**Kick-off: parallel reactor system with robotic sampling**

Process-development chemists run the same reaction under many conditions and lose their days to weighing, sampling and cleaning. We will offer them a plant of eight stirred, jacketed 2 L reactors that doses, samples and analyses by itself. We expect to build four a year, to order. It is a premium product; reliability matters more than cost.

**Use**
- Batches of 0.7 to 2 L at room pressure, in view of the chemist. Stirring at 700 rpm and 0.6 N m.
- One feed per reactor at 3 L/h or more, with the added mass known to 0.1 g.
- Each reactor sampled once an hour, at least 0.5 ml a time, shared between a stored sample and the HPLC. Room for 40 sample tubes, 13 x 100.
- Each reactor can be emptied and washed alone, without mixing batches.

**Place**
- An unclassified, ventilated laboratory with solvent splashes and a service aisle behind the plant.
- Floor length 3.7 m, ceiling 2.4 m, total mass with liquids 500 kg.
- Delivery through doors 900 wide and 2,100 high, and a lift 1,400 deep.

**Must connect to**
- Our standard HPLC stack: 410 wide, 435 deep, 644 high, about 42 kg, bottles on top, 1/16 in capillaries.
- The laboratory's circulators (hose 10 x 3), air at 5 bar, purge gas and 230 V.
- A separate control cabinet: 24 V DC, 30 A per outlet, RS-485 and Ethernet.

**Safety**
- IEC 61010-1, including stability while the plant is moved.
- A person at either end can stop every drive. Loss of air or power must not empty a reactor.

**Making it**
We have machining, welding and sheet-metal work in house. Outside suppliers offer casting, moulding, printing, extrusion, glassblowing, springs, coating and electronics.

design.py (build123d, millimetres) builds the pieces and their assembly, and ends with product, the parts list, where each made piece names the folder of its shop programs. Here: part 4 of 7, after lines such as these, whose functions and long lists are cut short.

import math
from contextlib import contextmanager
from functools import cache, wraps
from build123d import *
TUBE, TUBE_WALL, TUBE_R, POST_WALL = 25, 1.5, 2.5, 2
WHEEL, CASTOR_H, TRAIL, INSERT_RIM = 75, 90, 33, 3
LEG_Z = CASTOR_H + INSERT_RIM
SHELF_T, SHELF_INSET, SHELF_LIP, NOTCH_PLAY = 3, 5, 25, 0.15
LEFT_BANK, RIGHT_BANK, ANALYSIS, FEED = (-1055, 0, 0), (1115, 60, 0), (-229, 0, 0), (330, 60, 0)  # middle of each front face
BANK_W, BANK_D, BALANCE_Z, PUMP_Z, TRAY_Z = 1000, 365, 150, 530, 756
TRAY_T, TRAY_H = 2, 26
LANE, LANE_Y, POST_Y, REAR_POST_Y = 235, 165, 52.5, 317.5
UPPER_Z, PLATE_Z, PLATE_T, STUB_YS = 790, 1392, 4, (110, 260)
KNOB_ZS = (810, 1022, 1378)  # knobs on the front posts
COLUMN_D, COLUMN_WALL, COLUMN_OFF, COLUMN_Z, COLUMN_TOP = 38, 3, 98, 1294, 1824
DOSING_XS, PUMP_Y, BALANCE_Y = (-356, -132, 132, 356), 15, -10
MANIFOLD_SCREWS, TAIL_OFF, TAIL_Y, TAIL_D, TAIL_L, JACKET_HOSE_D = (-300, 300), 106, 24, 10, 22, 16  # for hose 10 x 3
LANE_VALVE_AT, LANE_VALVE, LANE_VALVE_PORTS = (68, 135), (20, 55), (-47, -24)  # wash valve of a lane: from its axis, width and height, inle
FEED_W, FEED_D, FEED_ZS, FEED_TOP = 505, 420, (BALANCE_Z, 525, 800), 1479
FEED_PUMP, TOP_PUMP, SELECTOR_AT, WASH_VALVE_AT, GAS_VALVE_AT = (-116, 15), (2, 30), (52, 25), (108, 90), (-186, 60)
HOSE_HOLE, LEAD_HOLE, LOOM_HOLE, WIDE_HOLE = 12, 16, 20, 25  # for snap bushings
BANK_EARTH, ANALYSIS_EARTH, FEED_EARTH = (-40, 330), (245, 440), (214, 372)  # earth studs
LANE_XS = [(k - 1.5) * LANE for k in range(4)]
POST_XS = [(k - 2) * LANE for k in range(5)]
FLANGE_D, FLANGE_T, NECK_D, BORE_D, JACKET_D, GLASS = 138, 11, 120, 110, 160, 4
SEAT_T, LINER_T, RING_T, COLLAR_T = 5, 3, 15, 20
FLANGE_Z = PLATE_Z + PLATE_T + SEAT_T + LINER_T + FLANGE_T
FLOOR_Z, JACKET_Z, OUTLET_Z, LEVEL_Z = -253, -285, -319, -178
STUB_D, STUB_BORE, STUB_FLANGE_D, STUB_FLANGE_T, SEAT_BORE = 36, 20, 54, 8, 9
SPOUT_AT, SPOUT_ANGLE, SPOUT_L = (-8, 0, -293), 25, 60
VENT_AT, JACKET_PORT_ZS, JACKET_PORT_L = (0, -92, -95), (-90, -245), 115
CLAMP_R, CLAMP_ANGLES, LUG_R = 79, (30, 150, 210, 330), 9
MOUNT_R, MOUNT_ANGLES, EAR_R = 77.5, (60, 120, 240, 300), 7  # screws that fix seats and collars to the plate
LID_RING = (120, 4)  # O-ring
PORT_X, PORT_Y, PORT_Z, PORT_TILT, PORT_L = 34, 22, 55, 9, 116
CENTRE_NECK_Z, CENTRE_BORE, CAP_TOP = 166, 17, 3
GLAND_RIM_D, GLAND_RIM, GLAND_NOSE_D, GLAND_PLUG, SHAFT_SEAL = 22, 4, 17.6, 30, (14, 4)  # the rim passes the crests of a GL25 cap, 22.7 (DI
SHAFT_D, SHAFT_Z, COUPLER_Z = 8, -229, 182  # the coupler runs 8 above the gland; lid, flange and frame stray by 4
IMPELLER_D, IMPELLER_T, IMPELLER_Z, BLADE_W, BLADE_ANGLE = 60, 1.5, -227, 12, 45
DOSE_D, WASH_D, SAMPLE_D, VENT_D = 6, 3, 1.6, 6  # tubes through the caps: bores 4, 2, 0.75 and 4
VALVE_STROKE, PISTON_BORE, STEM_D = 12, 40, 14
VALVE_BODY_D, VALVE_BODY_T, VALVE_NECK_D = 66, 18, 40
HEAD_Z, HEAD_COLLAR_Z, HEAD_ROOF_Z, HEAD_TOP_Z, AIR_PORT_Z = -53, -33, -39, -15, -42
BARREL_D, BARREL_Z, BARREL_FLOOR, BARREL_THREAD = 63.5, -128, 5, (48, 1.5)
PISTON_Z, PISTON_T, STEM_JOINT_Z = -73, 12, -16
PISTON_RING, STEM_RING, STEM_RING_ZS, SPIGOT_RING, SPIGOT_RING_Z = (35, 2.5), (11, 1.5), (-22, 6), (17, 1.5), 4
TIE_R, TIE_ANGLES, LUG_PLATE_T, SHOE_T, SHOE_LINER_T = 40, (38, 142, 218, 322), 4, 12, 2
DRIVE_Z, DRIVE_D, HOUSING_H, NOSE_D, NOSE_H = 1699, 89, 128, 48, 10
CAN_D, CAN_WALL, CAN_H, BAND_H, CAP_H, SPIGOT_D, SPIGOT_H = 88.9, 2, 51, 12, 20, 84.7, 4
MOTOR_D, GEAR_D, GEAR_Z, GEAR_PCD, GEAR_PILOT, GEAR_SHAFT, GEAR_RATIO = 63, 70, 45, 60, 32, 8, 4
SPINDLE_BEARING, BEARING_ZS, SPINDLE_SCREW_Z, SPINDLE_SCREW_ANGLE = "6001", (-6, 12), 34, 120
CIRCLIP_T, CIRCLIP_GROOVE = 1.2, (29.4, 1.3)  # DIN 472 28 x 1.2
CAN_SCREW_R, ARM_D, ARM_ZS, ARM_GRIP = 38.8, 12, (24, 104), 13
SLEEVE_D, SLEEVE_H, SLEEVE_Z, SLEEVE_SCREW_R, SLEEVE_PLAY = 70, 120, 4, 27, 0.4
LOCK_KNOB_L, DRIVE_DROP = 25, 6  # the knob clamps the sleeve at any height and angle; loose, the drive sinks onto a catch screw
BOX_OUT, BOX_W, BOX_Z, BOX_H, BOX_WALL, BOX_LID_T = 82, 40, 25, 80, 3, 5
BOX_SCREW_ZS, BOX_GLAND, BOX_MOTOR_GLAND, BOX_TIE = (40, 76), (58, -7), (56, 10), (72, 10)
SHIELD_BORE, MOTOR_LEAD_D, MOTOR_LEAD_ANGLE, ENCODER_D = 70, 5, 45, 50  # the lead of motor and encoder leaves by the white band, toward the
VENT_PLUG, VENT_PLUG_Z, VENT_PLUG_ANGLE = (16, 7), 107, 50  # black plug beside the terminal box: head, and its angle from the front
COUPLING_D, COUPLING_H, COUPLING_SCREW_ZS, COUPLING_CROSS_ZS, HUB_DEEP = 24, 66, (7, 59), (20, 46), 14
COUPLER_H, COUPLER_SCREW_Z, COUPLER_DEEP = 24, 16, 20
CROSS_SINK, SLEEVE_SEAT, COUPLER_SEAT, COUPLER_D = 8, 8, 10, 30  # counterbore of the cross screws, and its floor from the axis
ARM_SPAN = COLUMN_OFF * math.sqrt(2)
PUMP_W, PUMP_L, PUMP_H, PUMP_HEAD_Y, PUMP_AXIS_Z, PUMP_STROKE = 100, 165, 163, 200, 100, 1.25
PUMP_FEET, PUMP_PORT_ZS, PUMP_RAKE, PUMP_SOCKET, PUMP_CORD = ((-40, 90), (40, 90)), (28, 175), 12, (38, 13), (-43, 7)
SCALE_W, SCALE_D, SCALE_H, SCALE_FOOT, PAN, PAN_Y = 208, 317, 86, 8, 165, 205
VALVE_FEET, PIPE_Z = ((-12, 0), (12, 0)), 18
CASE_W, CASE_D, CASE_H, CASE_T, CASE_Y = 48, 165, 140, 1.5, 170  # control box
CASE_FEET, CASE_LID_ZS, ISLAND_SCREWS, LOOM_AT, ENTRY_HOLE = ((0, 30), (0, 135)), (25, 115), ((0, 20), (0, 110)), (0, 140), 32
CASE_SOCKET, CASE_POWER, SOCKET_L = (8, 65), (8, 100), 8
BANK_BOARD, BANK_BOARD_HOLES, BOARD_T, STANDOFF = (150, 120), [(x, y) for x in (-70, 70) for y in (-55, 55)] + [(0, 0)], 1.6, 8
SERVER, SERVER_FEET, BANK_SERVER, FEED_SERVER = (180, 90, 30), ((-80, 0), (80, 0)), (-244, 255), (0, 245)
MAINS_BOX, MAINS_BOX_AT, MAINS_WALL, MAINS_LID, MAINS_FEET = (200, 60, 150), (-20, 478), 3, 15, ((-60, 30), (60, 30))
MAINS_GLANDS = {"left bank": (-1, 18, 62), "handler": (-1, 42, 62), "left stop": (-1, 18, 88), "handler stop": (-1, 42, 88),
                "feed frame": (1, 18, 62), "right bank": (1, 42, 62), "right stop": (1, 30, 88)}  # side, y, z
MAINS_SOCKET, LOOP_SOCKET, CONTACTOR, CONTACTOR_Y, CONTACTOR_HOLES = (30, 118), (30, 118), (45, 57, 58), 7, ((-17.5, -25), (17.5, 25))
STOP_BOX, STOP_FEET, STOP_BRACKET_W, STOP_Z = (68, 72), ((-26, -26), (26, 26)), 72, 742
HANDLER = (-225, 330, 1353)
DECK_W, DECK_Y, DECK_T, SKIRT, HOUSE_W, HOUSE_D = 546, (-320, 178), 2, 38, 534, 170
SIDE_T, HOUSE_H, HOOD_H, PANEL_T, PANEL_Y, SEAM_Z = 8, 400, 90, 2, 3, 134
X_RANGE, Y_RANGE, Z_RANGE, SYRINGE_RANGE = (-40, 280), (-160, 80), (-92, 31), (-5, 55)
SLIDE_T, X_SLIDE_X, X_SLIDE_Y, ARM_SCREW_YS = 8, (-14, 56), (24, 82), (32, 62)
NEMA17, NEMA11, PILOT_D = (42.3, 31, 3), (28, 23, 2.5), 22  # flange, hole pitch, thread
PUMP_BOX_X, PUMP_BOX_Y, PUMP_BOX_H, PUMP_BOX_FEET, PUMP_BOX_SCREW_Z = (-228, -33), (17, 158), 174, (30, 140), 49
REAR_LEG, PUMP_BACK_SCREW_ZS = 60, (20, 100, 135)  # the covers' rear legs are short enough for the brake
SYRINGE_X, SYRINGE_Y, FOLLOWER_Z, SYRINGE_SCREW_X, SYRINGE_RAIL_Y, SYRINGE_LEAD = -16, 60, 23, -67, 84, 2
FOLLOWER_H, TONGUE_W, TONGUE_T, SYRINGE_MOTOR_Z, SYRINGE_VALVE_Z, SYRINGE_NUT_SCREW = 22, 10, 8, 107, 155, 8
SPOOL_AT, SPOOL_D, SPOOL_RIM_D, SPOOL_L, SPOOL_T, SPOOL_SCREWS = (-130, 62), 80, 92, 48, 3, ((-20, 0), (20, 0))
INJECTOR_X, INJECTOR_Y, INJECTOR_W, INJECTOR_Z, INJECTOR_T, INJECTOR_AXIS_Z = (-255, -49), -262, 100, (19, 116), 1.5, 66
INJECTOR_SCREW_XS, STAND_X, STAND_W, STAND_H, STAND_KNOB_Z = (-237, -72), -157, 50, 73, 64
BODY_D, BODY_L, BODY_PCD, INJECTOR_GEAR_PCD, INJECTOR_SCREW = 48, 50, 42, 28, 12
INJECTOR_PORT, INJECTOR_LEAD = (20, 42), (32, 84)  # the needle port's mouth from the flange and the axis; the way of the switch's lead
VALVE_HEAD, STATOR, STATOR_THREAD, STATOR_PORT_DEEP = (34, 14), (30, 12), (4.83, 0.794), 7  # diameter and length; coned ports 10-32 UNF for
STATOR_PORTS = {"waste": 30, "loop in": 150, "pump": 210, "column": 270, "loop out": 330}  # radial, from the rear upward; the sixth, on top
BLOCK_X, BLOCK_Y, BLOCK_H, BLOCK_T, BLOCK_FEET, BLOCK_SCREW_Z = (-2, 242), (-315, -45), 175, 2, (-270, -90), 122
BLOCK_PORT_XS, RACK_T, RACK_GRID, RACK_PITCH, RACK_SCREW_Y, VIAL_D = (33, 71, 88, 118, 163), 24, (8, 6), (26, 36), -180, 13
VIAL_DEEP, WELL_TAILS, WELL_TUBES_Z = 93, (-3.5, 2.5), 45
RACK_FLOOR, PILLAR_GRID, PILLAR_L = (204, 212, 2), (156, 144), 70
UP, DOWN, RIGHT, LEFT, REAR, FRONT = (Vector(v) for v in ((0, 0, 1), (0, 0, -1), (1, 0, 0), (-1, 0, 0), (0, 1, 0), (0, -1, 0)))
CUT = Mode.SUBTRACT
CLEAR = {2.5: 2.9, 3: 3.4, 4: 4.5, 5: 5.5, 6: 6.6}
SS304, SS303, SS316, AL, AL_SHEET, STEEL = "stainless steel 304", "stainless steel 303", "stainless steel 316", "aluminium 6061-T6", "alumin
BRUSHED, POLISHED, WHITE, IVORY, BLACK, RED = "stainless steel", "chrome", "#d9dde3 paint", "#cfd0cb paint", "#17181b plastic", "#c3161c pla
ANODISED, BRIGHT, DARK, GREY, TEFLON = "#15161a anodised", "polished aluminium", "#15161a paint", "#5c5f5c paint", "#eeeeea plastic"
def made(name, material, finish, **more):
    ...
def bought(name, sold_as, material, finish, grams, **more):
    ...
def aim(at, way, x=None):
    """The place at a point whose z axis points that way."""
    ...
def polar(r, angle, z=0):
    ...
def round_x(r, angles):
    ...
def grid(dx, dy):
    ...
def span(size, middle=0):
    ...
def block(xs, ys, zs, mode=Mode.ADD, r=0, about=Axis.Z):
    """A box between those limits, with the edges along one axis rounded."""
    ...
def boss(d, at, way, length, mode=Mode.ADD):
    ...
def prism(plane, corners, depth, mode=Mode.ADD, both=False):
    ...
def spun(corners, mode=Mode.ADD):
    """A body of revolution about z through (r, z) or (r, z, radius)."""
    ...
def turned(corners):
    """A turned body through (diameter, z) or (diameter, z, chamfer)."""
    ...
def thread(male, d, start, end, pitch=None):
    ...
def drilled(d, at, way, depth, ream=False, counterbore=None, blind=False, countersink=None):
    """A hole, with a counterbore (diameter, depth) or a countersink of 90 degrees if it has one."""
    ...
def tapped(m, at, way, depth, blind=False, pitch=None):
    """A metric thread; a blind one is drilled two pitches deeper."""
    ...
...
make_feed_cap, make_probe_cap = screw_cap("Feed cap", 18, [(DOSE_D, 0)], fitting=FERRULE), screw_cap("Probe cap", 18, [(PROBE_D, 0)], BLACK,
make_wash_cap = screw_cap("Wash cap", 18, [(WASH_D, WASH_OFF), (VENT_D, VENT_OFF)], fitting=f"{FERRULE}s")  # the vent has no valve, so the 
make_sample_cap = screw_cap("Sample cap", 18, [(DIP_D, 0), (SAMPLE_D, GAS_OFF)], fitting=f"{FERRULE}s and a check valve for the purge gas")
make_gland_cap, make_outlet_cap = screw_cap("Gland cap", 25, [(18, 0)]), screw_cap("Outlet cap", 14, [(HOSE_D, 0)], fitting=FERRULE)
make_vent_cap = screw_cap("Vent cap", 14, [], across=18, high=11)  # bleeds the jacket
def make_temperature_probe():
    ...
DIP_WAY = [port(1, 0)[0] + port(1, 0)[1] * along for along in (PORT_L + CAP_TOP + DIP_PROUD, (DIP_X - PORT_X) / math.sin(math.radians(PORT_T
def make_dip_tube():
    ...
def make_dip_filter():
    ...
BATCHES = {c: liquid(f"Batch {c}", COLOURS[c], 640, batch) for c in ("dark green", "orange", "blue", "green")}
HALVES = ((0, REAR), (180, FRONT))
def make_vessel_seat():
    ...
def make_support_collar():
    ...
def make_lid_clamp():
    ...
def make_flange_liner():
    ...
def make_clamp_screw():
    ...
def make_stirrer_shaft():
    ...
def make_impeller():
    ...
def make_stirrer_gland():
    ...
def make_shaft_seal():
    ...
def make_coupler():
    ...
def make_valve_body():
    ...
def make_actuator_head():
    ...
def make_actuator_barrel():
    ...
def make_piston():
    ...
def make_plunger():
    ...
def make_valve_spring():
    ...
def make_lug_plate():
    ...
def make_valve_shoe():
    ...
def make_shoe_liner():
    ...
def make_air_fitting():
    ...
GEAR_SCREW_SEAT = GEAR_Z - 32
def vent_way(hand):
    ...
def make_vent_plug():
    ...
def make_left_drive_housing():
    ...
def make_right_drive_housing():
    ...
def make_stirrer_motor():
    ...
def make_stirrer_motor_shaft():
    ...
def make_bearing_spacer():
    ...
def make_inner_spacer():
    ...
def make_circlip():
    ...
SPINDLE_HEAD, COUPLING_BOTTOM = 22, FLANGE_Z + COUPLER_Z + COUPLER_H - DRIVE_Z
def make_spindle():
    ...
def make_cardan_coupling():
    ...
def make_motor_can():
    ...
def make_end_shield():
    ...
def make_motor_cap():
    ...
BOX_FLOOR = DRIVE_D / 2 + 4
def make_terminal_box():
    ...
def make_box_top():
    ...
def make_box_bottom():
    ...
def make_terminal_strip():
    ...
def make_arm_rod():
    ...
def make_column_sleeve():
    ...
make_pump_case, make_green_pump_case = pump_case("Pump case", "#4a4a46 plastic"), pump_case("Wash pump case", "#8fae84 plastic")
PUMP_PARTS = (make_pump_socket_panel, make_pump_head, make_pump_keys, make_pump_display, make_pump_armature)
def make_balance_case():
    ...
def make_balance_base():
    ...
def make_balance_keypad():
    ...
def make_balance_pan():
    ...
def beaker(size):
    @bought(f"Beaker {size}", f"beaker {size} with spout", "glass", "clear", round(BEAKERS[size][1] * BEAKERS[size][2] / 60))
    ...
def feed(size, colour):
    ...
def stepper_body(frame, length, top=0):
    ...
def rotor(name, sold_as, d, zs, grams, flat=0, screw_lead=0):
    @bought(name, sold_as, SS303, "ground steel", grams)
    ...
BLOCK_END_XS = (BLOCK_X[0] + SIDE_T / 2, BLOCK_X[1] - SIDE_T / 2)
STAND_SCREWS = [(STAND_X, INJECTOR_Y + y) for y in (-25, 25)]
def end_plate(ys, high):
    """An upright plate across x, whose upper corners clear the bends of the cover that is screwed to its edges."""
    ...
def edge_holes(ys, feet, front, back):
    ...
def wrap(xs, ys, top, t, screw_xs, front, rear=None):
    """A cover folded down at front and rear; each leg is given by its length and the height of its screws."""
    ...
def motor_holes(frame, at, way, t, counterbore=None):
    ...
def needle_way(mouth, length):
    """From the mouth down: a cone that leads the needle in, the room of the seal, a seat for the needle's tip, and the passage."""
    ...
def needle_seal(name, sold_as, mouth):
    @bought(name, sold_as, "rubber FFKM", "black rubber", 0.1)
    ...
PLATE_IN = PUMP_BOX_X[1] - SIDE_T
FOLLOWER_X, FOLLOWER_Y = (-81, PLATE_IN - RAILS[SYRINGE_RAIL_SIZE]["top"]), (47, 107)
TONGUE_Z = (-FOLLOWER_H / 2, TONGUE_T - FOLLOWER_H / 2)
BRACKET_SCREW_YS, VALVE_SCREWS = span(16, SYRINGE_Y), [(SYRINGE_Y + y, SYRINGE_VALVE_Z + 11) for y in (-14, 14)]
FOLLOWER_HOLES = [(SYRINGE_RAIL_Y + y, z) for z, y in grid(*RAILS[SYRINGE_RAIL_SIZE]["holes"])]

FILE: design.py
@made("Holding coil spool", "PA12", "#d9dde3 plastic")
def make_holding_coil_spool():
    core, rim, t = SPOOL_D / 2, SPOOL_RIM_D / 2, SPOOL_T
    with BuildPart() as part:
        spun([(0, 0), (rim, 0), (rim, t), (core, t), (core, SPOOL_L - t), (rim, SPOOL_L - t), (rim, SPOOL_L), (core - t, SPOOL_L), (core - t, t, 2), (0, t)])
        cut_holes(CLEAR[3] + 0.2, SPOOL_SCREWS, (0, t))
    return part.part


@made("Motor bracket", AL, "aluminium")
def make_motor_bracket():
    with BuildPart() as part:
        block((-22, PLATE_IN - SYRINGE_SCREW_X), span(44), (-SLIDE_T, 0), r=2)
        motor_holes(NEMA17, (0, 0, 0), DOWN, SLIDE_T)
        for y in BRACKET_SCREW_YS:
            tapped(3, (PLATE_IN - SYRINGE_SCREW_X, y - SYRINGE_Y, -SLIDE_T / 2), LEFT, 9, blind=True)
    return part.part


@made("Follower", AL, "aluminium")
def make_follower():
    tongue, top = span(TONGUE_W, SYRINGE_Y), FOLLOWER_H / 2
    with BuildPart() as part:
        block(FOLLOWER_X, FOLLOWER_Y, span(FOLLOWER_H))
        prism(Plane.XY.offset(TONGUE_Z[0]), [(FOLLOWER_X[1] - 5, FOLLOWER_Y[0]), (FOLLOWER_X[1], FOLLOWER_Y[0]), (FOLLOWER_X[1], tongue[0], 3.5), (SYRINGE_X + 8, tongue[0], 3), (SYRINGE_X + 8, tongue[1], 3),
                                             (FOLLOWER_X[1], tongue[1], 3.5), (FOLLOWER_X[1], FOLLOWER_Y[1]), (FOLLOWER_X[1] - 5, FOLLOWER_Y[1])], TONGUE_T)
        drilled(10.4, (SYRINGE_SCREW_X, SYRINGE_Y, top), DOWN, FOLLOWER_H)
        for y in span(2 * SYRINGE_NUT_SCREW, SYRINGE_Y):
            drilled(CLEAR[3], (SYRINGE_SCREW_X, y, top), DOWN, FOLLOWER_H)
        drilled(CLEAR[3], (SYRINGE_X, SYRINGE_Y, TONGUE_Z[1]), DOWN, TONGUE_T)
        for y, z in FOLLOWER_HOLES:
            drilled(CLEAR[3], (FOLLOWER_X[0], y, z), RIGHT, FOLLOWER_X[1] - FOLLOWER_X[0])
    return part.part


SYRINGE, SYRINGE_VALVE = "gas-tight syringe 5 ml, 60 mm stroke, thread M6", "three-way syringe valve with geared stepper 24 V 0.4 A, 0.3 N m, and Hall index"
BARREL_ZS, SYRINGE_BORE = (78, 146), 10.3  # a stroke holds 1.8 times the longest sample line, 6.2 m of 0.75 bore; only rinse solvent enters the barrel


@bought("Syringe barrel", SYRINGE, "glass", "#cfcdc4 plastic", 14)
def make_syringe_barrel():
    low, high = BARREL_ZS
    with BuildPart() as part:
        spun([(SYRINGE_BORE / 2, low), (7, low), (7, high), (3, high), (3, high + 4), (0.6, high + 4), (0.6, high - 0.2), (SYRINGE_BORE / 2, high - 0.2)])
        thread(True, 6, (0, 0, high), (0, 0, high + 4))
    return part.part


@bought("Syringe plunger", SYRINGE, SS316, BRUSHED, 13)
def make_syringe_plunger():
    foot, top = FOLLOWER_Z + TONGUE_Z[1], BARREL_ZS[1] - SYRINGE_RANGE[1] - 0.5
    with BuildPart() as part:
        spun([(0, foot), (3.2, foot), (3.2, top - 5), (SYRINGE_BORE / 2 - 0.03, top - 5), (SYRINGE_BORE / 2 - 0.03, top), (0, top)])
        tapped(3, (0, 0, foot), UP, 8)
    return part.part


@bought("Syringe valve", SYRINGE_VALVE, "PCTFE", "#8f8a80 plastic", 190)
def make_syringe_valve():
    nose, recess = SYRINGE_X - PUMP_BOX_X[1], BARREL_ZS[1] - SYRINGE_VALVE_Z
    with BuildPart() as part:
        block((0, 34), span(38), (-24, 16), r=4, about=Axis.X)
        boss(25, (0, 0, 0), LEFT, 52)
        boss(8.1, (30, 0, 0), LEFT, 60, CUT)
        boss(14.4, (nose, 0, recess), DOWN, 20, CUT)
        tapped(6, (nose, 0, recess), UP, 4.5)
        for side in (FRONT, REAR):
            boss(9, Vector(nose, 0, 0) + side * 19, side, 8)
        for y, z in VALVE_SCREWS:
            tapped(3, (0, y - SYRINGE_Y, z - SYRINGE_VALVE_Z), RIGHT, 8)
    return part.part


@bought("Syringe valve plug", SYRINGE_VALVE, "PTFE", TEFLON, 7)
def make_syringe_valve_plug():
    with BuildPart() as part:
        boss(8, (29.95, 0, 0), LEFT, 59.9)
        for way in (DOWN, REAR):
            boss(1.5, (SYRINGE_X - PUMP_BOX_X[1], 0, 0), way, 4, CUT)
    return part.part


@bought("Conduit elbow", "conduit elbow M16 x 1 with side branch, nylon", "PA6", "#eceef0 plastic", 14)
def make_conduit_elbow():
    with BuildPart() as part:
        spun([(0, -9), (8, -9), (8, 0), (17, 0), (17, 5), (15, 5), (15, 32, 11), (0, 32)])
        boss(20, (0, 0, 18), (0.15, 1, 0), 20)
        boss(13, (0, 0, 18), (1, 0.2, 0), 30)
        boss(12, (0, 0, -9), UP, 33, CUT)
        boss(13, (0, 0, 18), (0.15, 1, 0), 20, CUT)
        boss(9, (0, 0, 18), (1, 0.2, 0), 30, CUT)
        thread(True, 16, (0, 0, 0), (0, 0, -9), 1)
    return part.part


ROD_FOOT_H, ROD_D, ROD_L, ROD_IN = 26, 5, 160, 11


@made("Rod foot", "acetal (POM)", TEFLON)
def make_rod_foot():
    with BuildPart() as part:
        turned([(0, 0), (14, 0, 0.5), (14, ROD_FOOT_H, 2), (0, ROD_FOOT_H)])
        tapped(5, (0, 0, ROD_FOOT_H), DOWN, ROD_FOOT_H)
    return part.part


@made("Support rod", SS304, "blackened steel")
def make_support_rod():
    with BuildPart() as part:
        boss(ROD_D, (0, 0, 0), UP, ROD_L)
        thread(True, ROD_D, (0, 0, 0), (0, 0, ROD_IN))
    return part.part


@bought("Rod sleeve", "rubber tube 5 x 2, 104 long", "rubber EPDM", "black rubber", 6)
def make_rod_sleeve():
    with BuildPart() as part:
        pipe(9, 2.05, 104)
    return part.part


# ================================================================ injector (y from its axis)
FLANGE_X, INJECTOR_IN = INJECTOR_X[1] - SIDE_T / 2, INJECTOR_W - 2 * INJECTOR_T
INJECTOR_SCREW_ZS, FLANGE_FEET, COUPLING_Z, INJECTOR_SET_ZS = (INJECTOR_Z[0] + 14, STAND_KNOB_Z), (-30, 30), (10, 42), (15, 36)
CHASSIS_NUTS = ([((x, INJECTOR_T - INJECTOR_IN / 2, INJECTOR_SCREW_ZS[0]), REAR) for x in INJECTOR_SCREW_XS]
                + [((x, INJECTOR_IN / 2 - INJECTOR_T, INJECTOR_SCREW_ZS[1]), FRONT) for x in (*INJECTOR_SCREW_XS, STAND_X)])
INJECTOR_MOTOR, INJECTION_VALVE = "geared stepper motor 17 x 48, planetary 5:1, 1.7 A, 2.4 N m, D shaft 8", "six-port two-position injection valve, 400 bar, radial ports 10-32, coned needle port with FFKM seal, position switch"


@made("Injector chassis", STEEL, IVORY)
def make_injector_chassis():
    low, high = INJECTOR_Z
    with BuildPart() as part:
        folded(Plane.XY.offset(low), INJECTOR_X, span(INJECTOR_IN), INJECTOR_T, left=high - low - 3, low=24, high=STAND_KNOB_Z + 8 - low)
        cut_holes(CLEAR[4], [(FLANGE_X, y) for y in FLANGE_FEET], (low, low + INJECTOR_T))
        boss(LEAD_HOLE, (INJECTOR_X[0], 0, low + 30), RIGHT, INJECTOR_T, CUT)
        boss(LEAD_HOLE, (INJECTOR_X[0], *INJECTOR_LEAD), RIGHT, INJECTOR_T, CUT)
        for seat, way in CHASSIS_NUTS:
            boss(CLINCH[3][0], seat, -way, INJECTOR_T, CUT)
    return part.part


@made("Injector cover", STEEL, IVORY)
def make_injector_cover():
    low, high = INJECTOR_Z
    with BuildPart() as part:
        wrap(INJECTOR_X, span(INJECTOR_W), high, INJECTOR_T, INJECTOR_SCREW_XS, (high - low - 1, INJECTOR_SCREW_ZS[0]), (REAR_LEG, INJECTOR_SCREW_ZS[1]))
        boss(CLINCH[3][0], (STAND_X, -INJECTOR_W / 2, STAND_KNOB_Z), REAR, INJECTOR_T, CUT)
        boss(CLEAR[3], (STAND_X, INJECTOR_W / 2, STAND_KNOB_Z), FRONT, INJECTOR_T, CUT)
    return part.part


@made("Injector stand", STEEL, GREY)
def make_injector_stand():
    wide = INJECTOR_W + 2 * DECK_T + 0.2
    with BuildPart() as part:
        folded(Plane.XY, span(STAND_W), span(wide), DECK_T, low=STAND_H, high=STAND_H)
        cut_holes(CLEAR[4], shifted(STAND_SCREWS, (-STAND_X, -INJECTOR_Y)), (0, DECK_T))
        boss(CLEAR[3], (0, -wide / 2, STAND_KNOB_Z), REAR, wide, CUT)
    return part.part


@made("Injector flange", AL, ANODISED)
def make_injector_flange():
    low, high = (z + way * (INJECTOR_T + 0.5 * (way < 0)) - INJECTOR_AXIS_Z for z, way in zip(INJECTOR_Z, (1, -1)))
    with BuildPart() as part:
        block(span(SIDE_T), span(INJECTOR_IN - 2 * INJECTOR_T - 1), (low, high), r=3, about=Axis.X)
        drilled(10, (SIDE_T / 2, 0, 0), LEFT, SIDE_T)
        drilled(6, (SIDE_T / 2, INJECTOR_LEAD[0], INJECTOR_LEAD[1] - INJECTOR_AXIS_Z), LEFT, SIDE_T)
        for y, z in round_x(BODY_PCD / 2, range(45, 360, 90)) + round_x(INJECTOR_SCREW, (0, 180)):
            drilled(CLEAR[3], (SIDE_T / 2, y, z), LEFT, SIDE_T)
        for y in FLANGE_FEET:
            tapped(4, (0, y, low), UP, 11, blind=True)
    return part.part


@made("Injector body", AL, "aluminium")
def make_injector_body():
    with BuildPart() as part:
        turned([(36, 0, 0.5), (BODY_D, 0, 0.5), (BODY_D, BODY_L, 0.5), (PILOT_D + 0.05, BODY_L, 0.5), (PILOT_D + 0.05, BODY_L - 6), (36, BODY_L - 6)])
        for angle in range(45, 360, 90):
            tapped(3, polar(BODY_PCD / 2, angle), UP, 8, blind=True)
            drilled(CLEAR[3], polar(INJECTOR_GEAR_PCD / 2, angle, BODY_L), DOWN, 6)
        for z in INJECTOR_SET_ZS:
            drilled(7, (0, BODY_D / 2, z), FRONT, 7)
    return part.part


@made("Injector coupling", SS303, BRUSHED)
def make_injector_coupling():
    low, high = COUPLING_Z
    with BuildPart() as part:
        turned([(8.03, low, 0.5), (18, low, 0.5), (18, high, 0.5), (8.03, high, 0.5)])
        for z in INJECTOR_SET_ZS:
            tapped(4, (0, 9, z), FRONT, 6)
    return part.part


@bought("Injector motor", INJECTOR_MOTOR, "steel", DARK, 560)
def make_injector_motor():
    with BuildPart() as part:
        boss(36, (0, 0, 0), DOWN, 30)
        stepper_body(NEMA17, 48, -30)
        boss(PILOT_D, (0, 0, 0), UP, 2)
        boss(8.1, (0, 0, 2), DOWN, 22, CUT)
        for angle in range(45, 360, 90):
            tapped(3, polar(INJECTOR_GEAR_PCD / 2, angle), DOWN, 6)
    return part.part


make_injector_motor_shaft = rotor("Injector motor shaft", INJECTOR_MOTOR, 8, (-19.9, 22), 17, flat=1)


INJECTOR_MOUTH = Vector(INJECTOR_PORT[0], 0, INJECTOR_PORT[1])
make_injector_seal = needle_seal("Injector seal", INJECTION_VALVE, INJECTOR_MOUTH)


def stator_port(name, r):
    """The point at that radius on the axis of a port, from the middle of the flange's outer face."""
    out = polar(r, STATOR_PORTS[name])
    return Vector(INJECTOR_PORT[0], out.X, out.Y)


def port_way(name):
    return stator_port(name, 1) - stator_port(name, 0)


@bought("Injection valve", INJECTION_VALVE, SS316, "#2c2d2f paint", 160)
def make_injection_valve():
    (across, long), (m, pitch) = VALVE_HEAD, STATOR_THREAD
    with BuildPart() as part:  # x from the flange's outer face; the stator's face is blank and stands 21 off the sample block
        boss(across, (0, 0, 0), RIGHT, long)
        boss(STATOR[0], (long, 0, 0), RIGHT, STATOR[1])
        boss(9, INJECTOR_MOUTH, DOWN, 32)
        needle_way(INJECTOR_MOUTH, 30)
        for name in STATOR_PORTS:
            tapped(m, stator_port(name, STATOR[0] / 2), -port_way(name), STATOR_PORT_DEEP, pitch=pitch)
        boss(8.1, (0, 0, 0), RIGHT, long, CUT)
        boss(16.1, (long, 0, 0), LEFT, 6.1, CUT)
        for y, z in round_x(INJECTOR_SCREW, (0, 180)):
            tapped(3, (0, y, z), RIGHT, 8)
    return part.part


@bought("Injection rotor", INJECTION_VALVE, SS316, BRUSHED, 25)
def make_injection_rotor():
    face = VALVE_HEAD[1] - 0.05
    with BuildPart() as part:
        boss(8, (face, 0, 0), LEFT, 46)
        boss(16, (face, 0, 0), LEFT, 6)
        block((-33, -17), span(8), (3, 8), CUT)
    return part.part


@bought("Capillary nut", "male nut 10-32 UNF with ferrule for 1/16 in tube, hexagon 1/4 in, stainless", SS316, POLISHED, 2)
def make_capillary_nut():
    m, pitch = STATOR_THREAD
    with BuildPart() as part:  # z = 0 at the port's mouth
        with BuildSketch(Plane.XY.offset(1.5)):
            RegularPolygon(6.35 / 2, 6, major_radius=False)
        extrude(amount=4.5)
        boss(m, (0, 0, 1.5), DOWN, STATOR_PORT_DEEP + 1)
        boss(SAMPLE_D + 0.1, (0, 0, -STATOR_PORT_DEEP), UP, 2 * STATOR_PORT_DEEP, CUT)
        thread(True, m, (0, 0, 1.5), (0, 0, 0.5 - STATOR_PORT_DEEP), pitch)
    return part.part


# ================================================================ sample block
BLOCK_IN, BLOCK_MID = (BLOCK_Y[0] + BLOCK_T, BLOCK_Y[1] - BLOCK_T), (sum(BLOCK_X) / 2, sum(BLOCK_Y) / 2)
VIALS = [(BLOCK_MID[0] + (i - (RACK_GRID[0] - 1) / 2) * RACK_PITCH[0], BLOCK_MID[1] + (j - (RACK_GRID[1] - 1) / 2) * RACK_PITCH[1]) for j in range(RACK_GRID[1]) for i in range(RACK_GRID[0])]
WELL_AT, PILLARS = VIALS[-RACK_GRID[0]], shifted(grid(*PILLAR_GRID), BLOCK_MID)
BLOCK_SIDE_PORT = (FEED[1] + GAS_VALVE_AT[1] - HANDLER[1], FEED_TOP + PIPE_Z - HANDLER[2])


@made("Block end", AL, "#55565a paint")
def make_block_end():
    with BuildPart() as part:
        end_plate(BLOCK_IN, BLOCK_H - BLOCK_T)
        edge_holes(BLOCK_IN, BLOCK_FEET, [BLOCK_SCREW_Z], [BLOCK_SCREW_Z])
        tapped(4, (0, RACK_SCREW_Y, BLOCK_H - BLOCK_T), DOWN, 11, blind=True)
        tapped(10, (SIDE_T / 2, *BLOCK_SIDE_PORT), LEFT, SIDE_T)
    return part.part


@bought("Gas nozzle", "restrictor fitting M10 for 8 mm pipe, orifice 0.3", "brass", "brass", 14)
def make_gas_nozzle():
    with BuildPart() as part:  # bleeds 0.7 l/min into the block, so that the line keeps its pressure
        with BuildSketch():
            RegularPolygon(7, 6, major_radius=False)
        extrude(amount=10)
        boss(10, (0, 0, 0), DOWN, SIDE_T)
        boss(8.1, (0, 0, 10), DOWN, 8, CUT)
        boss(0.3, (0, 0, 2), DOWN, SIDE_T + 2, CUT)
        thread(True, 10, (0, 0, 0), (0, 0, -SIDE_T))
    return part.part


@made("Block cover", SS304, BRUSHED)
def make_block_cover():
    zs = (BLOCK_H - BLOCK_T, BLOCK_H)
    with BuildPart() as part:
        wrap(BLOCK_X, BLOCK_Y, BLOCK_H, BLOCK_T, BLOCK_END_XS, (BLOCK_H - 0.5, BLOCK_SCREW_Z))
        block(*(span(n * pitch, middle) for n, pitch, middle in zip(RACK_GRID, RACK_PITCH, BLOCK_MID)), zs, CUT, r=6)
        cut_holes(CLEAR[4], [(x, RACK_SCREW_Y) for x in BLOCK_END_XS], zs)
        for x in BLOCK_PORT_XS:
            boss(CLEAR[5], (x, BLOCK_Y[0], BLOCK_SCREW_Z), REAR, BLOCK_T, CUT)
        boss(LEAD_HOLE, (WELL_AT[0], BLOCK_Y[1], WELL_TUBES_Z), FRONT, BLOCK_T, CUT)  # for the rinse well's tubes
    return part.part


@made("Vial rack", "acetal (POM)", "#deded8 plastic")
def make_vial_rack():
    with BuildPart() as part:
        block((BLOCK_X[0] - 3, BLOCK_X[1] + 3), (BLOCK_Y[0] + 8, BLOCK_Y[1] - 8), (0, RACK_T))
        for x, y in VIALS:
            drilled(VIAL_D + 0.5, (x, y, RACK_T), DOWN, RACK_T)
        for x, y in [(x, RACK_SCREW_Y) for x in BLOCK_END_XS] + PILLARS:
            drilled(CLEAR[4], (x, y, RACK_T), DOWN, RACK_T, counterbore=(8, 6))
    return part.part


@made("Rack floor", SS304, BRUSHED)
def make_rack_floor():  # carries tubes without a cap
    wide, deep, t = RACK_FLOOR
    with BuildPart() as part:
        block(span(wide, BLOCK_MID[0]), span(deep, BLOCK_MID[1]), (-t, 0), r=6)
        cut_holes(CLEAR[4], PILLARS, (-t, 0))
        cut_holes(VIAL_D + 1, [WELL_AT], (-t, 0))
    return part.part


@bought("Rack pillar", f"hexagon pillar M4 x {PILLAR_L}, female at both ends, stainless", SS303, BRUSHED, 20)
def make_rack_pillar():
    with BuildPart() as part:
        with BuildSketch():
            RegularPolygon(3.5, 6, major_radius=False)
        extrude(amount=PILLAR_L)
        tapped(4, (0, 0, 0), UP, 15)
        tapped(4, (0, 0, PILLAR_L), DOWN, 15)
    return part.part


@bought("Vial", "sample tube 13 x 100 with open cap", "glass", "clear", 9, prop=True)
def make_vial():
    r = VIAL_D / 2
    with BuildPart() as part:
        spun([(0, -VIAL_DEEP), (r, -VIAL_DEEP, 5), (r, 0), (r + 2, 0), (r + 2, 7), (r - 1, 7), (r - 1, 1 - VIAL_DEEP, 4), (0, 1 - VIAL_DEEP)])
    return part.part

@bought("Rinse well", "probe rinse well 13 x 100 with inlet and overflow tails", "PTFE", TEFLON, 22)
def make_rinse_well():
    r = VIAL_D / 2
    with BuildPart() as part:
        spun([(0, -VIAL_DEEP), (r, -VIAL_DEEP), (r, 0), (r + 2, 0), (r + 2, 7), (r - 1, 7), (r - 1, -8), (2, -10), (2, 5 - VIAL_DEEP), (0, 5 - VIAL_DEEP)])
        for x, d in zip(WELL_TAILS, (3, 6)):
            boss(d, (x, 0, -VIAL_DEEP), DOWN, 8)
    return part.part


@bought("Tube union", "bulkhead union M5 for 1.6 mm tube", SS316, POLISHED, 8)
def make_tube_union():
    with BuildPart() as part:  # spare: no tube is on it
        spun([(0.9, -8), (2.5, -8), (2.5, 0), (7, 0), (7, 3), (4, 3), (4, 9), (0.9, 9)])
        thread(True, 5, (0, 0, 0), (0, 0, -8))
    return part.part


# ================================================================ assembly: places, order, joins and joints
# Set screws, and the screws of all that turns or slides, go in with medium threadlocker
COPIES, SHAPES, BOXES, BODIES, JOINS, STEPS, HERE = {}, {}, {}, {"frame": []}, [], [[]], [Vector()]
JOINTS, STOPS, COUPLES, DRIVES, TOOLS, SPRINGS, CABLES = [], [], [], [], [], [], []


def here(*at):
    return HERE[-1] + Vector(*at)


@contextmanager
def station(*at):
    """Places inside are measured from this point."""
    HERE.append(here(*at))
    yield
    HERE.pop()


@contextmanager
def group(name, way, travel, **more):
    """What is fitted inside is built on the bench and then put in as one."""
    STEPS.append([])
    yield
    steps = STEPS.pop()
    STEPS[-1] += [{"group": name, "steps": steps}, {"put": [f"@{name}"], **({"from": list(way), "travel": travel} if way else {}), **more}]


def copy_of(make, spot, body):
    place = Pos(HERE[-1]) * (spot if isinstance(spot, Location) else Pos(Vector(spot)))
    SHAPES[make.title] = make()
    COPIES.setdefault(make.title, []).append(place)
    name = f"{make.title}-{len(COPIES[make.title])}"
    BODIES.setdefault(body, []).append(name)
    BOXES[name] = (make, place)
    return name


def step(names, way, travel, **more):
    STEPS[-1].append({"put": list(names), **({"from": [round(v, 6) for v in way], "travel": travel} if way else {}), **more})
    return names


def fit(make, spots, way=None, travel=60, body="frame", **more):
    """Copies of a piece at one spot or a list of spots, put in one step from that way."""
    names = step([copy_of(make, spot, body) for spot in (spots if isinstance(spots, list) else [spots])], way, travel, **more)
    return names if isinstance(spots, list) else names[0]


def unit(parts, spot, way=None, travel=60):
    """The parts of one bought unit: each a piece, (piece, body) or (piece, body, its own spot)."""
    parts = [p if isinstance(p, tuple) else (p, "frame") for p in parts]
    return step([copy_of(p[0], p[2] if len(p) > 2 else spot, p[1]) for p in parts], way, travel)


def screws(m, length, seats, way, body="frame", standard="ISO4762", beyond=3, **more):
    """Screws whose heads bear at the seats and look that way."""
    return fit(screw(standard, m, length), [aim(seat, way) for seat in seats], Vector(way), length + beyond, body, **more)


def button_screws(m, length, seats, way, body="frame"):
    return screws(m, length, seats, way, body, "ISO7380")


def set_screw(m, length, tip, way, body="frame", beyond=3):
    return screws(m, length, [Vector(tip) + Vector(way) * length], way, body, "ISO4026", beyond)


def earthing_screws(m, length, seats, way, standard="ISO4762"):
    """Screws on toothed washers, into threads that are free of powder."""
    fit(toothed_washer(m), [aim(seat, way) for seat in seats], way, 4)
    screws(m, length, [Vector(seat) + way * TOOTHED[m][2] for seat in seats], way, standard=standard)


def nuts(standard, m, seats, way):
    return fit(hex_nut(standard, m), [aim(seat, way) for seat in seats], Vector(way), 12)


def join(kind, first, *others):
    JOINS.extend([first, other, kind] for other in others)


def clinch(m, sheet, places):
    """Self-clinching nuts, each at (seat, the way that its body stands off the sheet)."""
    for seat, way in places:
        join("press", sheet, fit(clinch_nut(m), aim(seat, way), way, 8))


def stick(make, place, onto, body):
    join("glue", onto, fit(make, place, Plane(place).z_dir, 6, body))


def snap_in(hole, t, at, way, sheet, sealed=False):
    join("snap", fit(bushing(hole, t, sealed), aim(at, way), way, 14), sheet)


def earth_stud(at, way, sheet, lead):
    """A screw through the sheet, whose face at that point is bare, with a ring terminal between two nuts; the wire leaves toward lead."""
    ring = Vector(at) + way * NUTS["ISO4032"][1][4][1]
    screws(4, 14, [Vector(at) - way * sheet], -way, standard="ISO7380", beyond=TUBE + 3)
    nuts("ISO4032", 4, [at], way)
    unit([make_ring_terminal, make_ring_terminal_sleeve], aim(ring, way, lead), way, 12)
    nuts("ISO10511", 4, [ring + way * RING_TERMINAL_T], way)


def hang_strips(strips, z):
    """Under the rear edge of a shelf, which keeps spills off them; plugs and breaker are reached from behind."""
    fit(make_socket_strip, at_z(strips, z - SHELF_T), REAR, 50)
    button_screws(4, 8, at_z(strip_feet(strips), z), UP)


def hang_server(at):
    """Under a frame's lowest shelf."""
    fit(make_serial_server, aim((*at, BALANCE_Z - SHELF_T), DOWN, RIGHT), path=[[0, 0, 2 - SERVER[2]], [0, -440, 0]])
    button_screws(4, 8, at_z(shifted(SERVER_FEET, at), BALANCE_Z), UP)


def stop_station(name, place):
    """On the front of its bracket; the lead leaves by a gland at the rear."""
    with group(f"{name} stop station", FRONT, 20):
        fit(make_stop_box, place)
        for make, way in ((make_stop_button, FRONT), (make_stop_button_ring, REAR), (make_stop_button_contacts, REAR)):
            fit(make, place * Pos(0, 0, STOP_BOX[1]), way, STOP_BOX[1] + 4)
    screws(4, 12, [(place * Pos(x, y, -PLATE_T)).position for x, y in STOP_FEET], REAR)
    fit(make_cable_gland, aim(place.position + REAR * PLATE_T, REAR), REAR, 10)


def weld(firsts, seconds):
    """TIG welds wherever one of the firsts meets one of the seconds."""
    boxes = {n: BOXES[n][0]().moved(BOXES[n][1]).bounding_box() for n in firsts + seconds}
    for a, b in ((a, b) for a in firsts for b in seconds):
        lap = sorted(min(p, q) - max(r, s) for p, q, r, s in zip(boxes[a].max, boxes[b].max, boxes[a].min, boxes[b].min))
        if lap[0] > -0.3 and lap[1] > 1:
            join("weld", a, b)


def joint(name, kind, on, at, axis, travel=None, **more):
    JOINTS.append({"name": name, "type": kind, "on": on, "moves": name, "at": list(here(at)), "axis": list(axis), **({"range": list(travel)} if travel else {}), **more})


def drive(name, by, rated, peak, speed):
    DRIVES.append({"joint": name, "by": list(by), "rated": rated, "peak": peak, "speed": speed})


def stops(name, travel, *pairs):
    STOPS.extend({"joint": name, "at": end, "between": list(pair)} for end, pair in zip(travel, pairs))


def at_z(points, z):
    return [(x, y, z) for x, y in points]


def castors(legs, names, kind, turns):
    inserts = fit(make_leg_insert, at_z(legs, CASTOR_H), DOWN, 30)
    for insert, leg, (x, y), turn in zip(inserts, names, legs, turns):
        join("press", insert, leg)
        unit(kind, Location((x, y, 0), turn), DOWN, 20)


def fit_board(make, place, holes, wall):
    """A board on stand-offs that are pressed into a wall, whose far face lies on the place."""
    way = Plane(place).z_dir
    join("press", wall, *fit(make_standoff, [place * Pos(x, y, 0) for x, y in holes], -way, 12))
    fit(make, place * Pos(0, 0, STANDOFF), way, 50)
    screws(3, 6, [(place * Pos(x, y, STANDOFF + BOARD_T)).position for x, y in holes], way)


def fit_in_wall(make, m, at, way, wall, x=None, pitch=1):
    fit(make, aim(at, way, x), way, 40)
    fit(lock_nut(m, pitch), aim(Vector(at) - way * wall, -way), -way, 24)


def bank_frame(name, hand):
    stop = aim((-hand * STOP_X, STOP_Y, STOP_Z), FRONT, RIGHT)
    with group(f"{name} frame", FRONT, 700):
        low = fit(make_balance_shelf, (0, 0, BALANCE_Z))
        legs = fit(make_bank_leg, at_z(BANK_LEGS, LEG_Z), UP, 70)
        high = fit(make_pump_shelf, (0, 0, PUMP_Z), UP, 240)
        rail_z = TRAY_Z - TUBE / 2
        rails = fit(make_bank_side_rail, [aim((x, TUBE, rail_z), REAR, RIGHT) for x, _ in BANK_LEGS[::2]], UP, 30)
        rails += fit(make_bank_back_rail, [aim((x + TUBE / 2, y, rail_z), RIGHT, UP) for x, y in BANK_LEGS[1:4:2]], UP, 30)
        tray = fit(make_drip_tray, (0, 0, TRAY_Z), UP, 30)
        weld(legs, [low, high] + rails)
        weld([tray], rails)
        weld([fit(make_stop_bracket, stop, LEFT * hand, 30)], legs)
        stubs = fit(make_tray_stub, [(x, y, TRAY_Z + TRAY_T) for x in POST_XS[::2] for y in STUB_YS], UP, 30)
        cross = fit(make_partition_rail, [aim((x, POST_Y + TUBE / 2, UPPER_Z + TUBE / 2), REAR, RIGHT) for x in POST_XS], UP, 30)
        long = fit(make_long_rail, aim((POST_XS[0] - TUBE / 2, REAR_POST_Y, UPPER_Z + TUBE / 2), RIGHT, DOWN), UP, 30)
        posts = fit(make_screen_post, [(x, POST_Y, UPPER_Z) for x in POST_XS[::2]], UP, 30) + fit(make_front_post, [(x, POST_Y, UPPER_Z) for x in POST_XS[1::2]], UP, 30)
        rear = fit(make_rear_post, [(x, REAR_POST_Y, UPPER_Z + TUBE) for x in POST_XS], UP, 30)
        columns = [(x + hand * COLUMN_OFF, LANE_Y + COLUMN_OFF) for x in LANE_XS]
        brackets = fit(make_column_bracket, [aim((x, y, COLUMN_Z - PLATE_T / 2), UP * hand, RIGHT * hand) for x, y in columns], FRONT, 30)
        plate = fit(make_reactor_plate, aim((0, 0, PLATE_Z + PLATE_T / 2), UP * hand, RIGHT * hand), UP, 30)
        tubes = fit(make_column, [Location(at, 90 - 45 * hand) for at in at_z(columns, COLUMN_Z)], UP, 110)
        weld(stubs, [tray] + cross)
        weld(cross, [long] + posts)
        weld(rear, [long] + brackets)
        weld([plate], posts + rear + tubes)
        weld(tubes, brackets)
        castors(BANK_LEGS, legs, WHITE_CASTOR, [180, 0, 180, 0, 180, 180] if hand > 0 else [0, 0, 0, 180, 180, 0])
        for plug, column in zip(fit(make_column_plug, at_z(columns, COLUMN_TOP), UP, 16), tubes):
            join("press", plug, column)
    for x, post in zip(POST_XS[::2], posts):
        join("crimp", post, *fit(make_rivet_nut, [aim((x, POST_Y - TUBE / 2, z), FRONT) for z in KNOB_ZS], FRONT, 15))
    fit(knob(5, 16, 24), [aim((x, POST_Y - TUBE / 2 - RIVET_HEAD, z), FRONT) for x in POST_XS[::2] for z in KNOB_ZS], FRONT, 20)
    join("crimp", long, *fit(make_rivet_nut, [aim((x, MANIFOLD_Y - RIVET_HEAD, UPPER_Z + TUBE / 2), REAR) for x in MANIFOLD_SCREWS], REAR, 15))
    fit(make_jacket_manifold, (0, MANIFOLD_Y, UPPER_Z + TUBE / 2), REAR, 40)
    screws(5, 45, [(x, MANIFOLD_Y + 30, UPPER_Z + TUBE / 2) for x in MANIFOLD_SCREWS], REAR)
    earth_stud((*BANK_EARTH, BALANCE_Z), UP, SHELF_T, REAR)
    with station(0, CASE_Y, BALANCE_Z):
        with group(f"{name} control box", None, 0, path=[[0, 0, 14], [45, 0, 0], [0, 220, 0]]):
            case = fit(make_control_case, (0, 0, 0))
            clinch(3, case, CASE_NUTS)
            fit_in_wall(make_panel_socket, 16, (*CASE_SOCKET, 0), DOWN, CASE_T)
            fit_in_wall(make_power_socket, 20, (*CASE_POWER, 0), DOWN, CASE_T)
            fit_board(make_bank_board, aim((-CASE_W / 2, *CASE_BOARD_AT), RIGHT, REAR), BANK_BOARD_HOLES, case)
            snap_in(ENTRY_HOLE, CASE_T, (*LOOM_AT, CASE_H), UP, case, sealed=True)
            fit(make_control_lid, (0, 0, 0), RIGHT, 25)
            for y, way in ((-CASE_T - 0.2, FRONT), (CASE_D + CASE_T + 0.2, REAR)):
                button_screws(3, 6, [(CASE_LID_X, y, z) for z in CASE_LID_ZS], way)
            fit(make_valve_island, (0, 0, CASE_H), UP, 20)
            screws(3, 16, at_z(ISLAND_SCREWS, CASE_H + 12), UP)
            fit(make_air_fitting, aim(Vector(ISLAND_INLET) + UP * CASE_H, RIGHT), RIGHT, 8)
        button_screws(3, 6, at_z(CASE_FEET, -SHELF_T), DOWN)
    hang_strips(BANK_STRIPS, PUMP_Z)
    hang_server(BANK_SERVER)
    stop_station(name, stop)
    return low, high


def outlet_valve(n, vessel):
    name = f"outlet {n}"
    with station(0, 0, OUTLET_Z):
        with group(f"shoe {n}", None, 0, path=[[62, 0, 0], [0, -220, 0]]):
            join("glue", fit(make_valve_shoe, (0, 0, STUB_FLANGE_T + SHOE_LINER_T)), fit(make_shoe_liner, (0, 0, STUB_FLANGE_T), DOWN, 5))
        with group(f"outlet valve {n}", DOWN, 75):
            piston = fit(make_piston, (0, 0, 0), body=name)
            fit(o_ring(*PISTON_RING, "rubber FKM"), (0, 0, PISTON_Z + PISTON_T / 2), body=name, in_place="opened")  # meets only air
            fit(o_ring(*STEM_RING), (0, 0, STEM_RING_ZS[0]), body=name, in_place="opened")
            fit(make_actuator_head, (0, 0, 0), UP, 60)
            plunger = fit(make_plunger, (0, 0, 0), UP, 16, name)
            fit(o_ring(*STEM_RING), (0, 0, STEM_RING_ZS[1]), body=name, in_place="opened")
            fit(make_valve_body, (0, 0, 0), UP, 90)
            fit(o_ring(*SPIGOT_RING), (0, 0, SPIGOT_RING_Z), in_place="opened")
            fit(make_lug_plate, (0, 0, HEAD_Z - LUG_PLATE_T), DOWN, 65)
            spring = fit(make_valve_spring, (0, 0, BARREL_Z + BARREL_FLOOR), DOWN, 45)
            barrel = fit(make_actuator_barrel, (0, 0, 0), DOWN, 85)
            fit(make_air_fitting, aim((VALVE_BODY_D / 2, 0, AIR_PORT_Z), RIGHT), RIGHT, 8)
        fit(screw("ISO4762", 4, 80), [aim(polar(TIE_R, a, HEAD_Z - LUG_PLATE_T), DOWN) for a in TIE_ANGLES], path=[[0, 0, -160], [0, -220, 0]])
        joint(name, "slide", "frame", (0, 0, 0), DOWN, (0, VALVE_STROKE))
        stops(name, (0, VALVE_STROKE), (plunger, vessel), (piston, barrel))
        drive(name, (barrel, piston), 115, 360, 12)
        SPRINGS.append({"copy": spring, "from": ["frame", list(here(0, 0, BARREL_Z + BARREL_FLOOR))], "to": [name, list(here(0, 0, PISTON_Z))]})


def motor_lead_way(hand):
    return polar(1, 90 + hand * (90 - MOTOR_LEAD_ANGLE))


def stirrer_drive(n, hand):
    name, arms, out = f"stirrer {n}", polar(1, 90 - 45 * hand), LEFT * hand
    box = Rot(0, 0, 90 + 90 * hand)
    sleeve, key, lead = arms * ARM_SPAN, polar(1, SPINDLE_SCREW_ANGLE), motor_lead_way(hand)

    def handed(z, t):
        """The place of a piece of that thickness whose x runs toward the box and whose y to the rear, in both banks."""
        return aim((0, 0, z + t * (hand > 0)), DOWN * hand, out)

    def on_box(at):
        return out * at[0] + Vector(0, at[1], BOX_Z + BOX_H + BOX_LID_T)

    screws(5, 8, [sleeve + arms * COLUMN_D / 2 + UP * (COLUMN_STOP_Z - DRIVE_Z)], arms)
    with group(f"stirrer drive {n}", UP, 150):
        fit(make_left_drive_housing if hand > 0 else make_right_drive_housing, (0, 0, 0))
        (outer, inner), between = bearing(SPINDLE_BEARING), BEARING_ZS[0] + BEARINGS[SPINDLE_BEARING][3]
        with group(f"spindle {n}", DOWN, 60):  # each bearing is pressed on by its inner ring; the motor comes last and can be changed alone
            spindle = fit(make_spindle, (0, 0, 0), body=name)
            join("press", unit([outer, (inner, name)], (0, 0, BEARING_ZS[1]), DOWN, 50)[1], spindle)
            fit(make_inner_spacer, (0, 0, between), DOWN, 42, name)
            fit(make_bearing_spacer, (0, 0, between), DOWN, 42)
            join("press", unit([outer, (inner, name)], (0, 0, BEARING_ZS[0]), DOWN, 32)[1], spindle)
        fit(make_circlip, (0, 0, BEARING_ZS[0] - CIRCLIP_T), DOWN, 24)
        motor = unit([make_stirrer_motor, (make_stirrer_motor_shaft, name, Location((0, 0, GEAR_Z), SPINDLE_SCREW_ANGLE - 90))], (0, 0, GEAR_Z), UP, 115)
        screws(4, 40, [polar(GEAR_PCD / 2, a, GEAR_SCREW_SEAT) for a in range(0, 360, 90)], DOWN)
        set_screw(4, 8, key * (GEAR_SHAFT / 2 - 1) + UP * SPINDLE_SCREW_Z, key, name, beyond=DRIVE_D / 2)
        fit(make_vent_plug, aim(vent_way(hand) * DRIVE_D / 2 + UP * VENT_PLUG_Z, vent_way(hand)), vent_way(hand), 10)
        fit(make_motor_can, (0, 0, HOUSING_H), UP, 75)
        fit(make_end_shield, handed(HOUSING_H + CAN_H, BAND_H), UP, 30)  # the motor's lead is drawn through it as it comes down
        fit(make_small_cable_gland, aim(lead * DRIVE_D / 2 + UP * (HOUSING_H + CAN_H + BAND_H / 2), lead), lead, 14)
        fit(make_motor_cap, (0, 0, HOUSING_H + CAN_H + BAND_H), UP, 15)
        screws(4, 90, [polar(CAN_SCREW_R, a, HOUSING_H + CAN_H + BAND_H + CAP_H) for a in (90, 270)], UP)
        fit(make_terminal_box, box * Pos(0, 0, BOX_Z), out, 20)
        fit(make_terminal_strip, box * Pos(BOX_FLOOR, 0, BOX_Z), DOWN, 65)
        screws(4, 14, [out * (BOX_FLOOR + 3) + UP * z for z in BOX_SCREW_ZS], out)
        fit(make_box_bottom, handed(BOX_Z - BOX_LID_T, BOX_LID_T), out, 45)
        fit(make_box_top, handed(BOX_Z + BOX_H, BOX_LID_T), out, 45)
        screws(4, 90, [on_box(BOX_TIE)], UP)
        fit(make_small_cable_gland, on_box(BOX_MOTOR_GLAND), UP, 12)
        fit(make_cable_gland, on_box(BOX_GLAND), UP, 12)
        fit(make_arm_rod, [aim(arms * DRIVE_D / 2 + UP * z, arms) for z in ARM_ZS], arms, 12)
        fit(make_column_sleeve, aim(sleeve + UP * SLEEVE_Z, UP, -arms), arms, 18)
        for z, way in zip(ARM_ZS, (DOWN, UP)):
            set_screw(5, 12, sleeve - arms * SLEEVE_SCREW_R + UP * z + way * (ARM_D - 0.03) / 2, way)
        fit(make_cardan_coupling, (0, 0, COUPLING_BOTTOM), DOWN, 20, name)
        screws(4, 12, [(0, -SLEEVE_SEAT, COUPLING_BOTTOM + COUPLING_SCREW_ZS[1])], FRONT, name)
    # The drive is set over its lid with the shaft turning freely; 2.5 N m on the knob hold 450 N and 8 N m
    fit(knob(8, LOCK_KNOB_L, 32, ", brass pad"), aim(sleeve + arms * (COLUMN_D / 2 + LOCK_KNOB_L) + UP * (COLUMN_LOCK_Z - DRIVE_Z), arms), arms, 25)
    screws(4, 12, [(0, -SLEEVE_SEAT, COUPLING_BOTTOM + COUPLING_SCREW_ZS[0])], FRONT, name)
    joint(name, "hinge", "frame", (0, 0, 0), UP)
    drive(name, motor, 0.7, 1.4, 4800)


def reactor(n, hand, colour):
    name = f"stirrer {n}"
    with station(0, 0, FLANGE_Z):
        vessel = fit(make_vessel, (0, 0, 0), path=[[0, 0, -60], [0, -240, 0]])
        for turn, way in HALVES:
            with group(f"seat {n} {turn}", way, 90):
                join("glue", fit(make_vessel_seat, Location((0, 0, -FLANGE_T - LINER_T - SEAT_T), turn)), fit(make_flange_liner, Location((0, 0, -FLANGE_T - LINER_T), turn), UP, 6))
            fit(make_support_collar, Location((0, 0, PLATE_Z - COLLAR_T - FLANGE_Z), turn), path=[list(way * 45), [-12 * hand, 0, 0], list(way * 150)])
            button_screws(5, 20, [polar(MOUNT_R, a + turn, -FLANGE_T - LINER_T) for a in MOUNT_ANGLES[:2]], UP)
        fit(make_vent_cap, aim(VENT_AT, FRONT), FRONT, 12)
        fit(make_outlet_cap, aim(Vector(SPOUT_AT) + SPOUT_WAY * SPOUT_L, SPOUT_WAY), SPOUT_WAY, 16)
        outlet_valve(n, vessel)
        with group(f"agitator {n}", UP, 250):
            shaft = fit(make_stirrer_shaft, (0, 0, SHAFT_Z), body=name)
            join("weld", shaft, fit(make_impeller, (0, 0, IMPELLER_Z + IMPELLER_T + 1), DOWN, 20, name))
        join("rests", fit(BATCHES[colour], (0, 0, 0), UP, 470), vessel)
        fit(o_ring(*LID_RING, "silicone, FEP-encapsulated"), (0, 0, LID_RING[1] / 2 - 3.5), UP, 220)
        with group(f"lid {n}", UP, 450):
            fit(make_lid, (0, 0, 0))
            (root, way), place = port(-hand, -1), Location((0, -PORT_Y, 0), 90 + 90 * hand)
            with group(f"dip tube {n}", -way, 170):
                dip = fit(make_dip_tube, place)
                fit(make_dip_filter, place * Pos(DIP_WAY[-1]), DOWN, 10)
            join("press", dip, fit(make_sample_cap, aim(root + way * PORT_L, way, FRONT), way, 40))  # the cap's ferrule grips it as the cap is tightened
        for turn, way in HALVES:
            with group(f"lid clamp {n} {turn}", way, 90):
                join("glue", fit(make_lid_clamp, Location((0, 0, FLANGE_T + LINER_T), turn)), fit(make_flange_liner, Location((0, 0, FLANGE_T), turn), DOWN, 6))
        fit(make_clamp_screw, [polar(CLAMP_R, a, FLANGE_T + LINER_T + RING_T) for a in CLAMP_ANGLES], UP, 70)
        gland = fit(make_stirrer_gland, (0, 0, CENTRE_NECK_Z), UP, 70)
        join("press", gland, fit(make_shaft_seal, (0, 0, CENTRE_NECK_Z + GLAND_RIM), UP, 40))
        fit(make_gland_cap, (0, 0, CENTRE_NECK_Z + GLAND_RIM), UP, 60)
        fit(make_coupler, (0, 0, COUPLER_Z), UP, 30, name)
        screws(4, 12, [(0, -COUPLER_SEAT, COUPLER_Z + COUPLER_SCREW_Z)], FRONT, name)
        for make, (root, way) in ((make_feed_cap, port(hand, -1)), (make_wash_cap, port(-hand, 1))):
            fit(make, aim(root + way * PORT_L, way, REAR), way, 20)
        root, way = port(hand, 1)
        with group(f"probe {n}", way, 380):
            probe = fit(make_temperature_probe, aim(root, way))
            join("press", probe, fit(make_probe_cap, aim(root + way * PORT_L, way), -way, 400))  # as on the dip tube
    with station(hand * LANE_VALVE_AT[0], LANE_VALVE_AT[1], PLATE_Z):
        fit(make_lane_wash_valve, (0, 0, 0), DOWN, 14)
        fit(make_thumb_nut, (0, 0, PLATE_T), UP, 10)
    with station(0, 0, DRIVE_Z):
        stirrer_drive(n, hand)


def dosing_pump(n, at, shelf, case=make_pump_case, more=()):
    name = f"pump {n}"
    with station(at):
        snap_in(HOSE_HOLE, SHELF_T, (0, PUMP_HEAD_Y, 0), UP, shelf)
        case, _, head, _, _, armature, *_ = unit([case, *PUMP_PARTS[:-1], (PUMP_PARTS[-1], name), *more], (0, 0, 0), FRONT, 240)
        screws(5, 14, at_z(PUMP_FEET, -SHELF_T), DOWN, beyond=TUBE + 3)
        joint(name, "slide", "frame", (0, PUMP_L, PUMP_AXIS_Z), REAR, (0, PUMP_STROKE))
        stops(name, (0, PUMP_STROKE), (armature, case), (armature, head))
        drive(name, (case, armature), 100, 150, 25)


def balance(at, shelf):
    _, base, _, pan = unit([make_balance_case, make_balance_base, make_balance_keypad, make_balance_pan], at, FRONT, 340)
    join("rests", base, shelf)
    return pan


def stand_on(make, at, pan, contents, turn=0):
    with group(f"glass {len(JOINS)}", FRONT, 320):
        glass = fit(make, Location(at, turn))
        join("rests", fit(contents, at, UP, 280), glass)
    join("rests", glass, pan)


def bank(name, origin, hand, first):
    """A bank as it is rolled into place: frame, pumps and balances."""
    with station(origin):
        low, high = bank_frame(name, hand)
        for k, x in enumerate(DOSING_XS):
            dosing_pump(first + k, (x, PUMP_Y, PUMP_Z), high)
        return [balance((x, BALANCE_Y, BALANCE_Z), low) for x in DOSING_XS]

def load_bank(origin, hand, first, pans, batches, feeds):
    """Reactors, drives and feeds, which go on once the bank is linked."""
    with station(origin):
        for k, x in enumerate(LANE_XS):
            with station(x, LANE_Y, 0):
                reactor(first + k, hand, batches[k])
        for x, pan, (size, colour, turn) in zip(DOSING_XS, pans, feeds):
            stand_on(beaker(size), (x, BALANCE_Y + PAN_Y, BALANCE_Z + SCALE_H), pan, feed(size, colour), turn)


def mains_box():
    wide, deep, _ = MAINS_BOX
    with group("mains box", UP, 30):
        fit(make_mains_box, (0, 0, 0))
        fit_in_wall(make_mains_socket, 20, (wide / 2, *MAINS_SOCKET), RIGHT, MAINS_WALL)
        fit_in_wall(make_panel_socket, 16, (-wide / 2, *LOOP_SOCKET), LEFT, MAINS_WALL)
        for side, y, z in MAINS_GLANDS.values():
            fit(make_cable_gland, aim((side * wide / 2, y, z), RIGHT * side), RIGHT * side, 10)
        fit(make_contactor, (0, CONTACTOR_Y, MAINS_MID), REAR, deep)
        screws(4, 10, [(x, CONTACTOR_Y + 5, MAINS_MID + z) for x, z in CONTACTOR_HOLES], REAR, beyond=deep)
        fit(make_mains_box_lid, (0, deep, 0), REAR, 20)
        screws(4, 25, [(x, deep + MAINS_LID, z) for x, z in MAINS_CORNERS], REAR)
    screws(4, 8, at_z(MAINS_FEET, -SHELF_T), DOWN, standard="ISO7380", beyond=TUBE + 3)
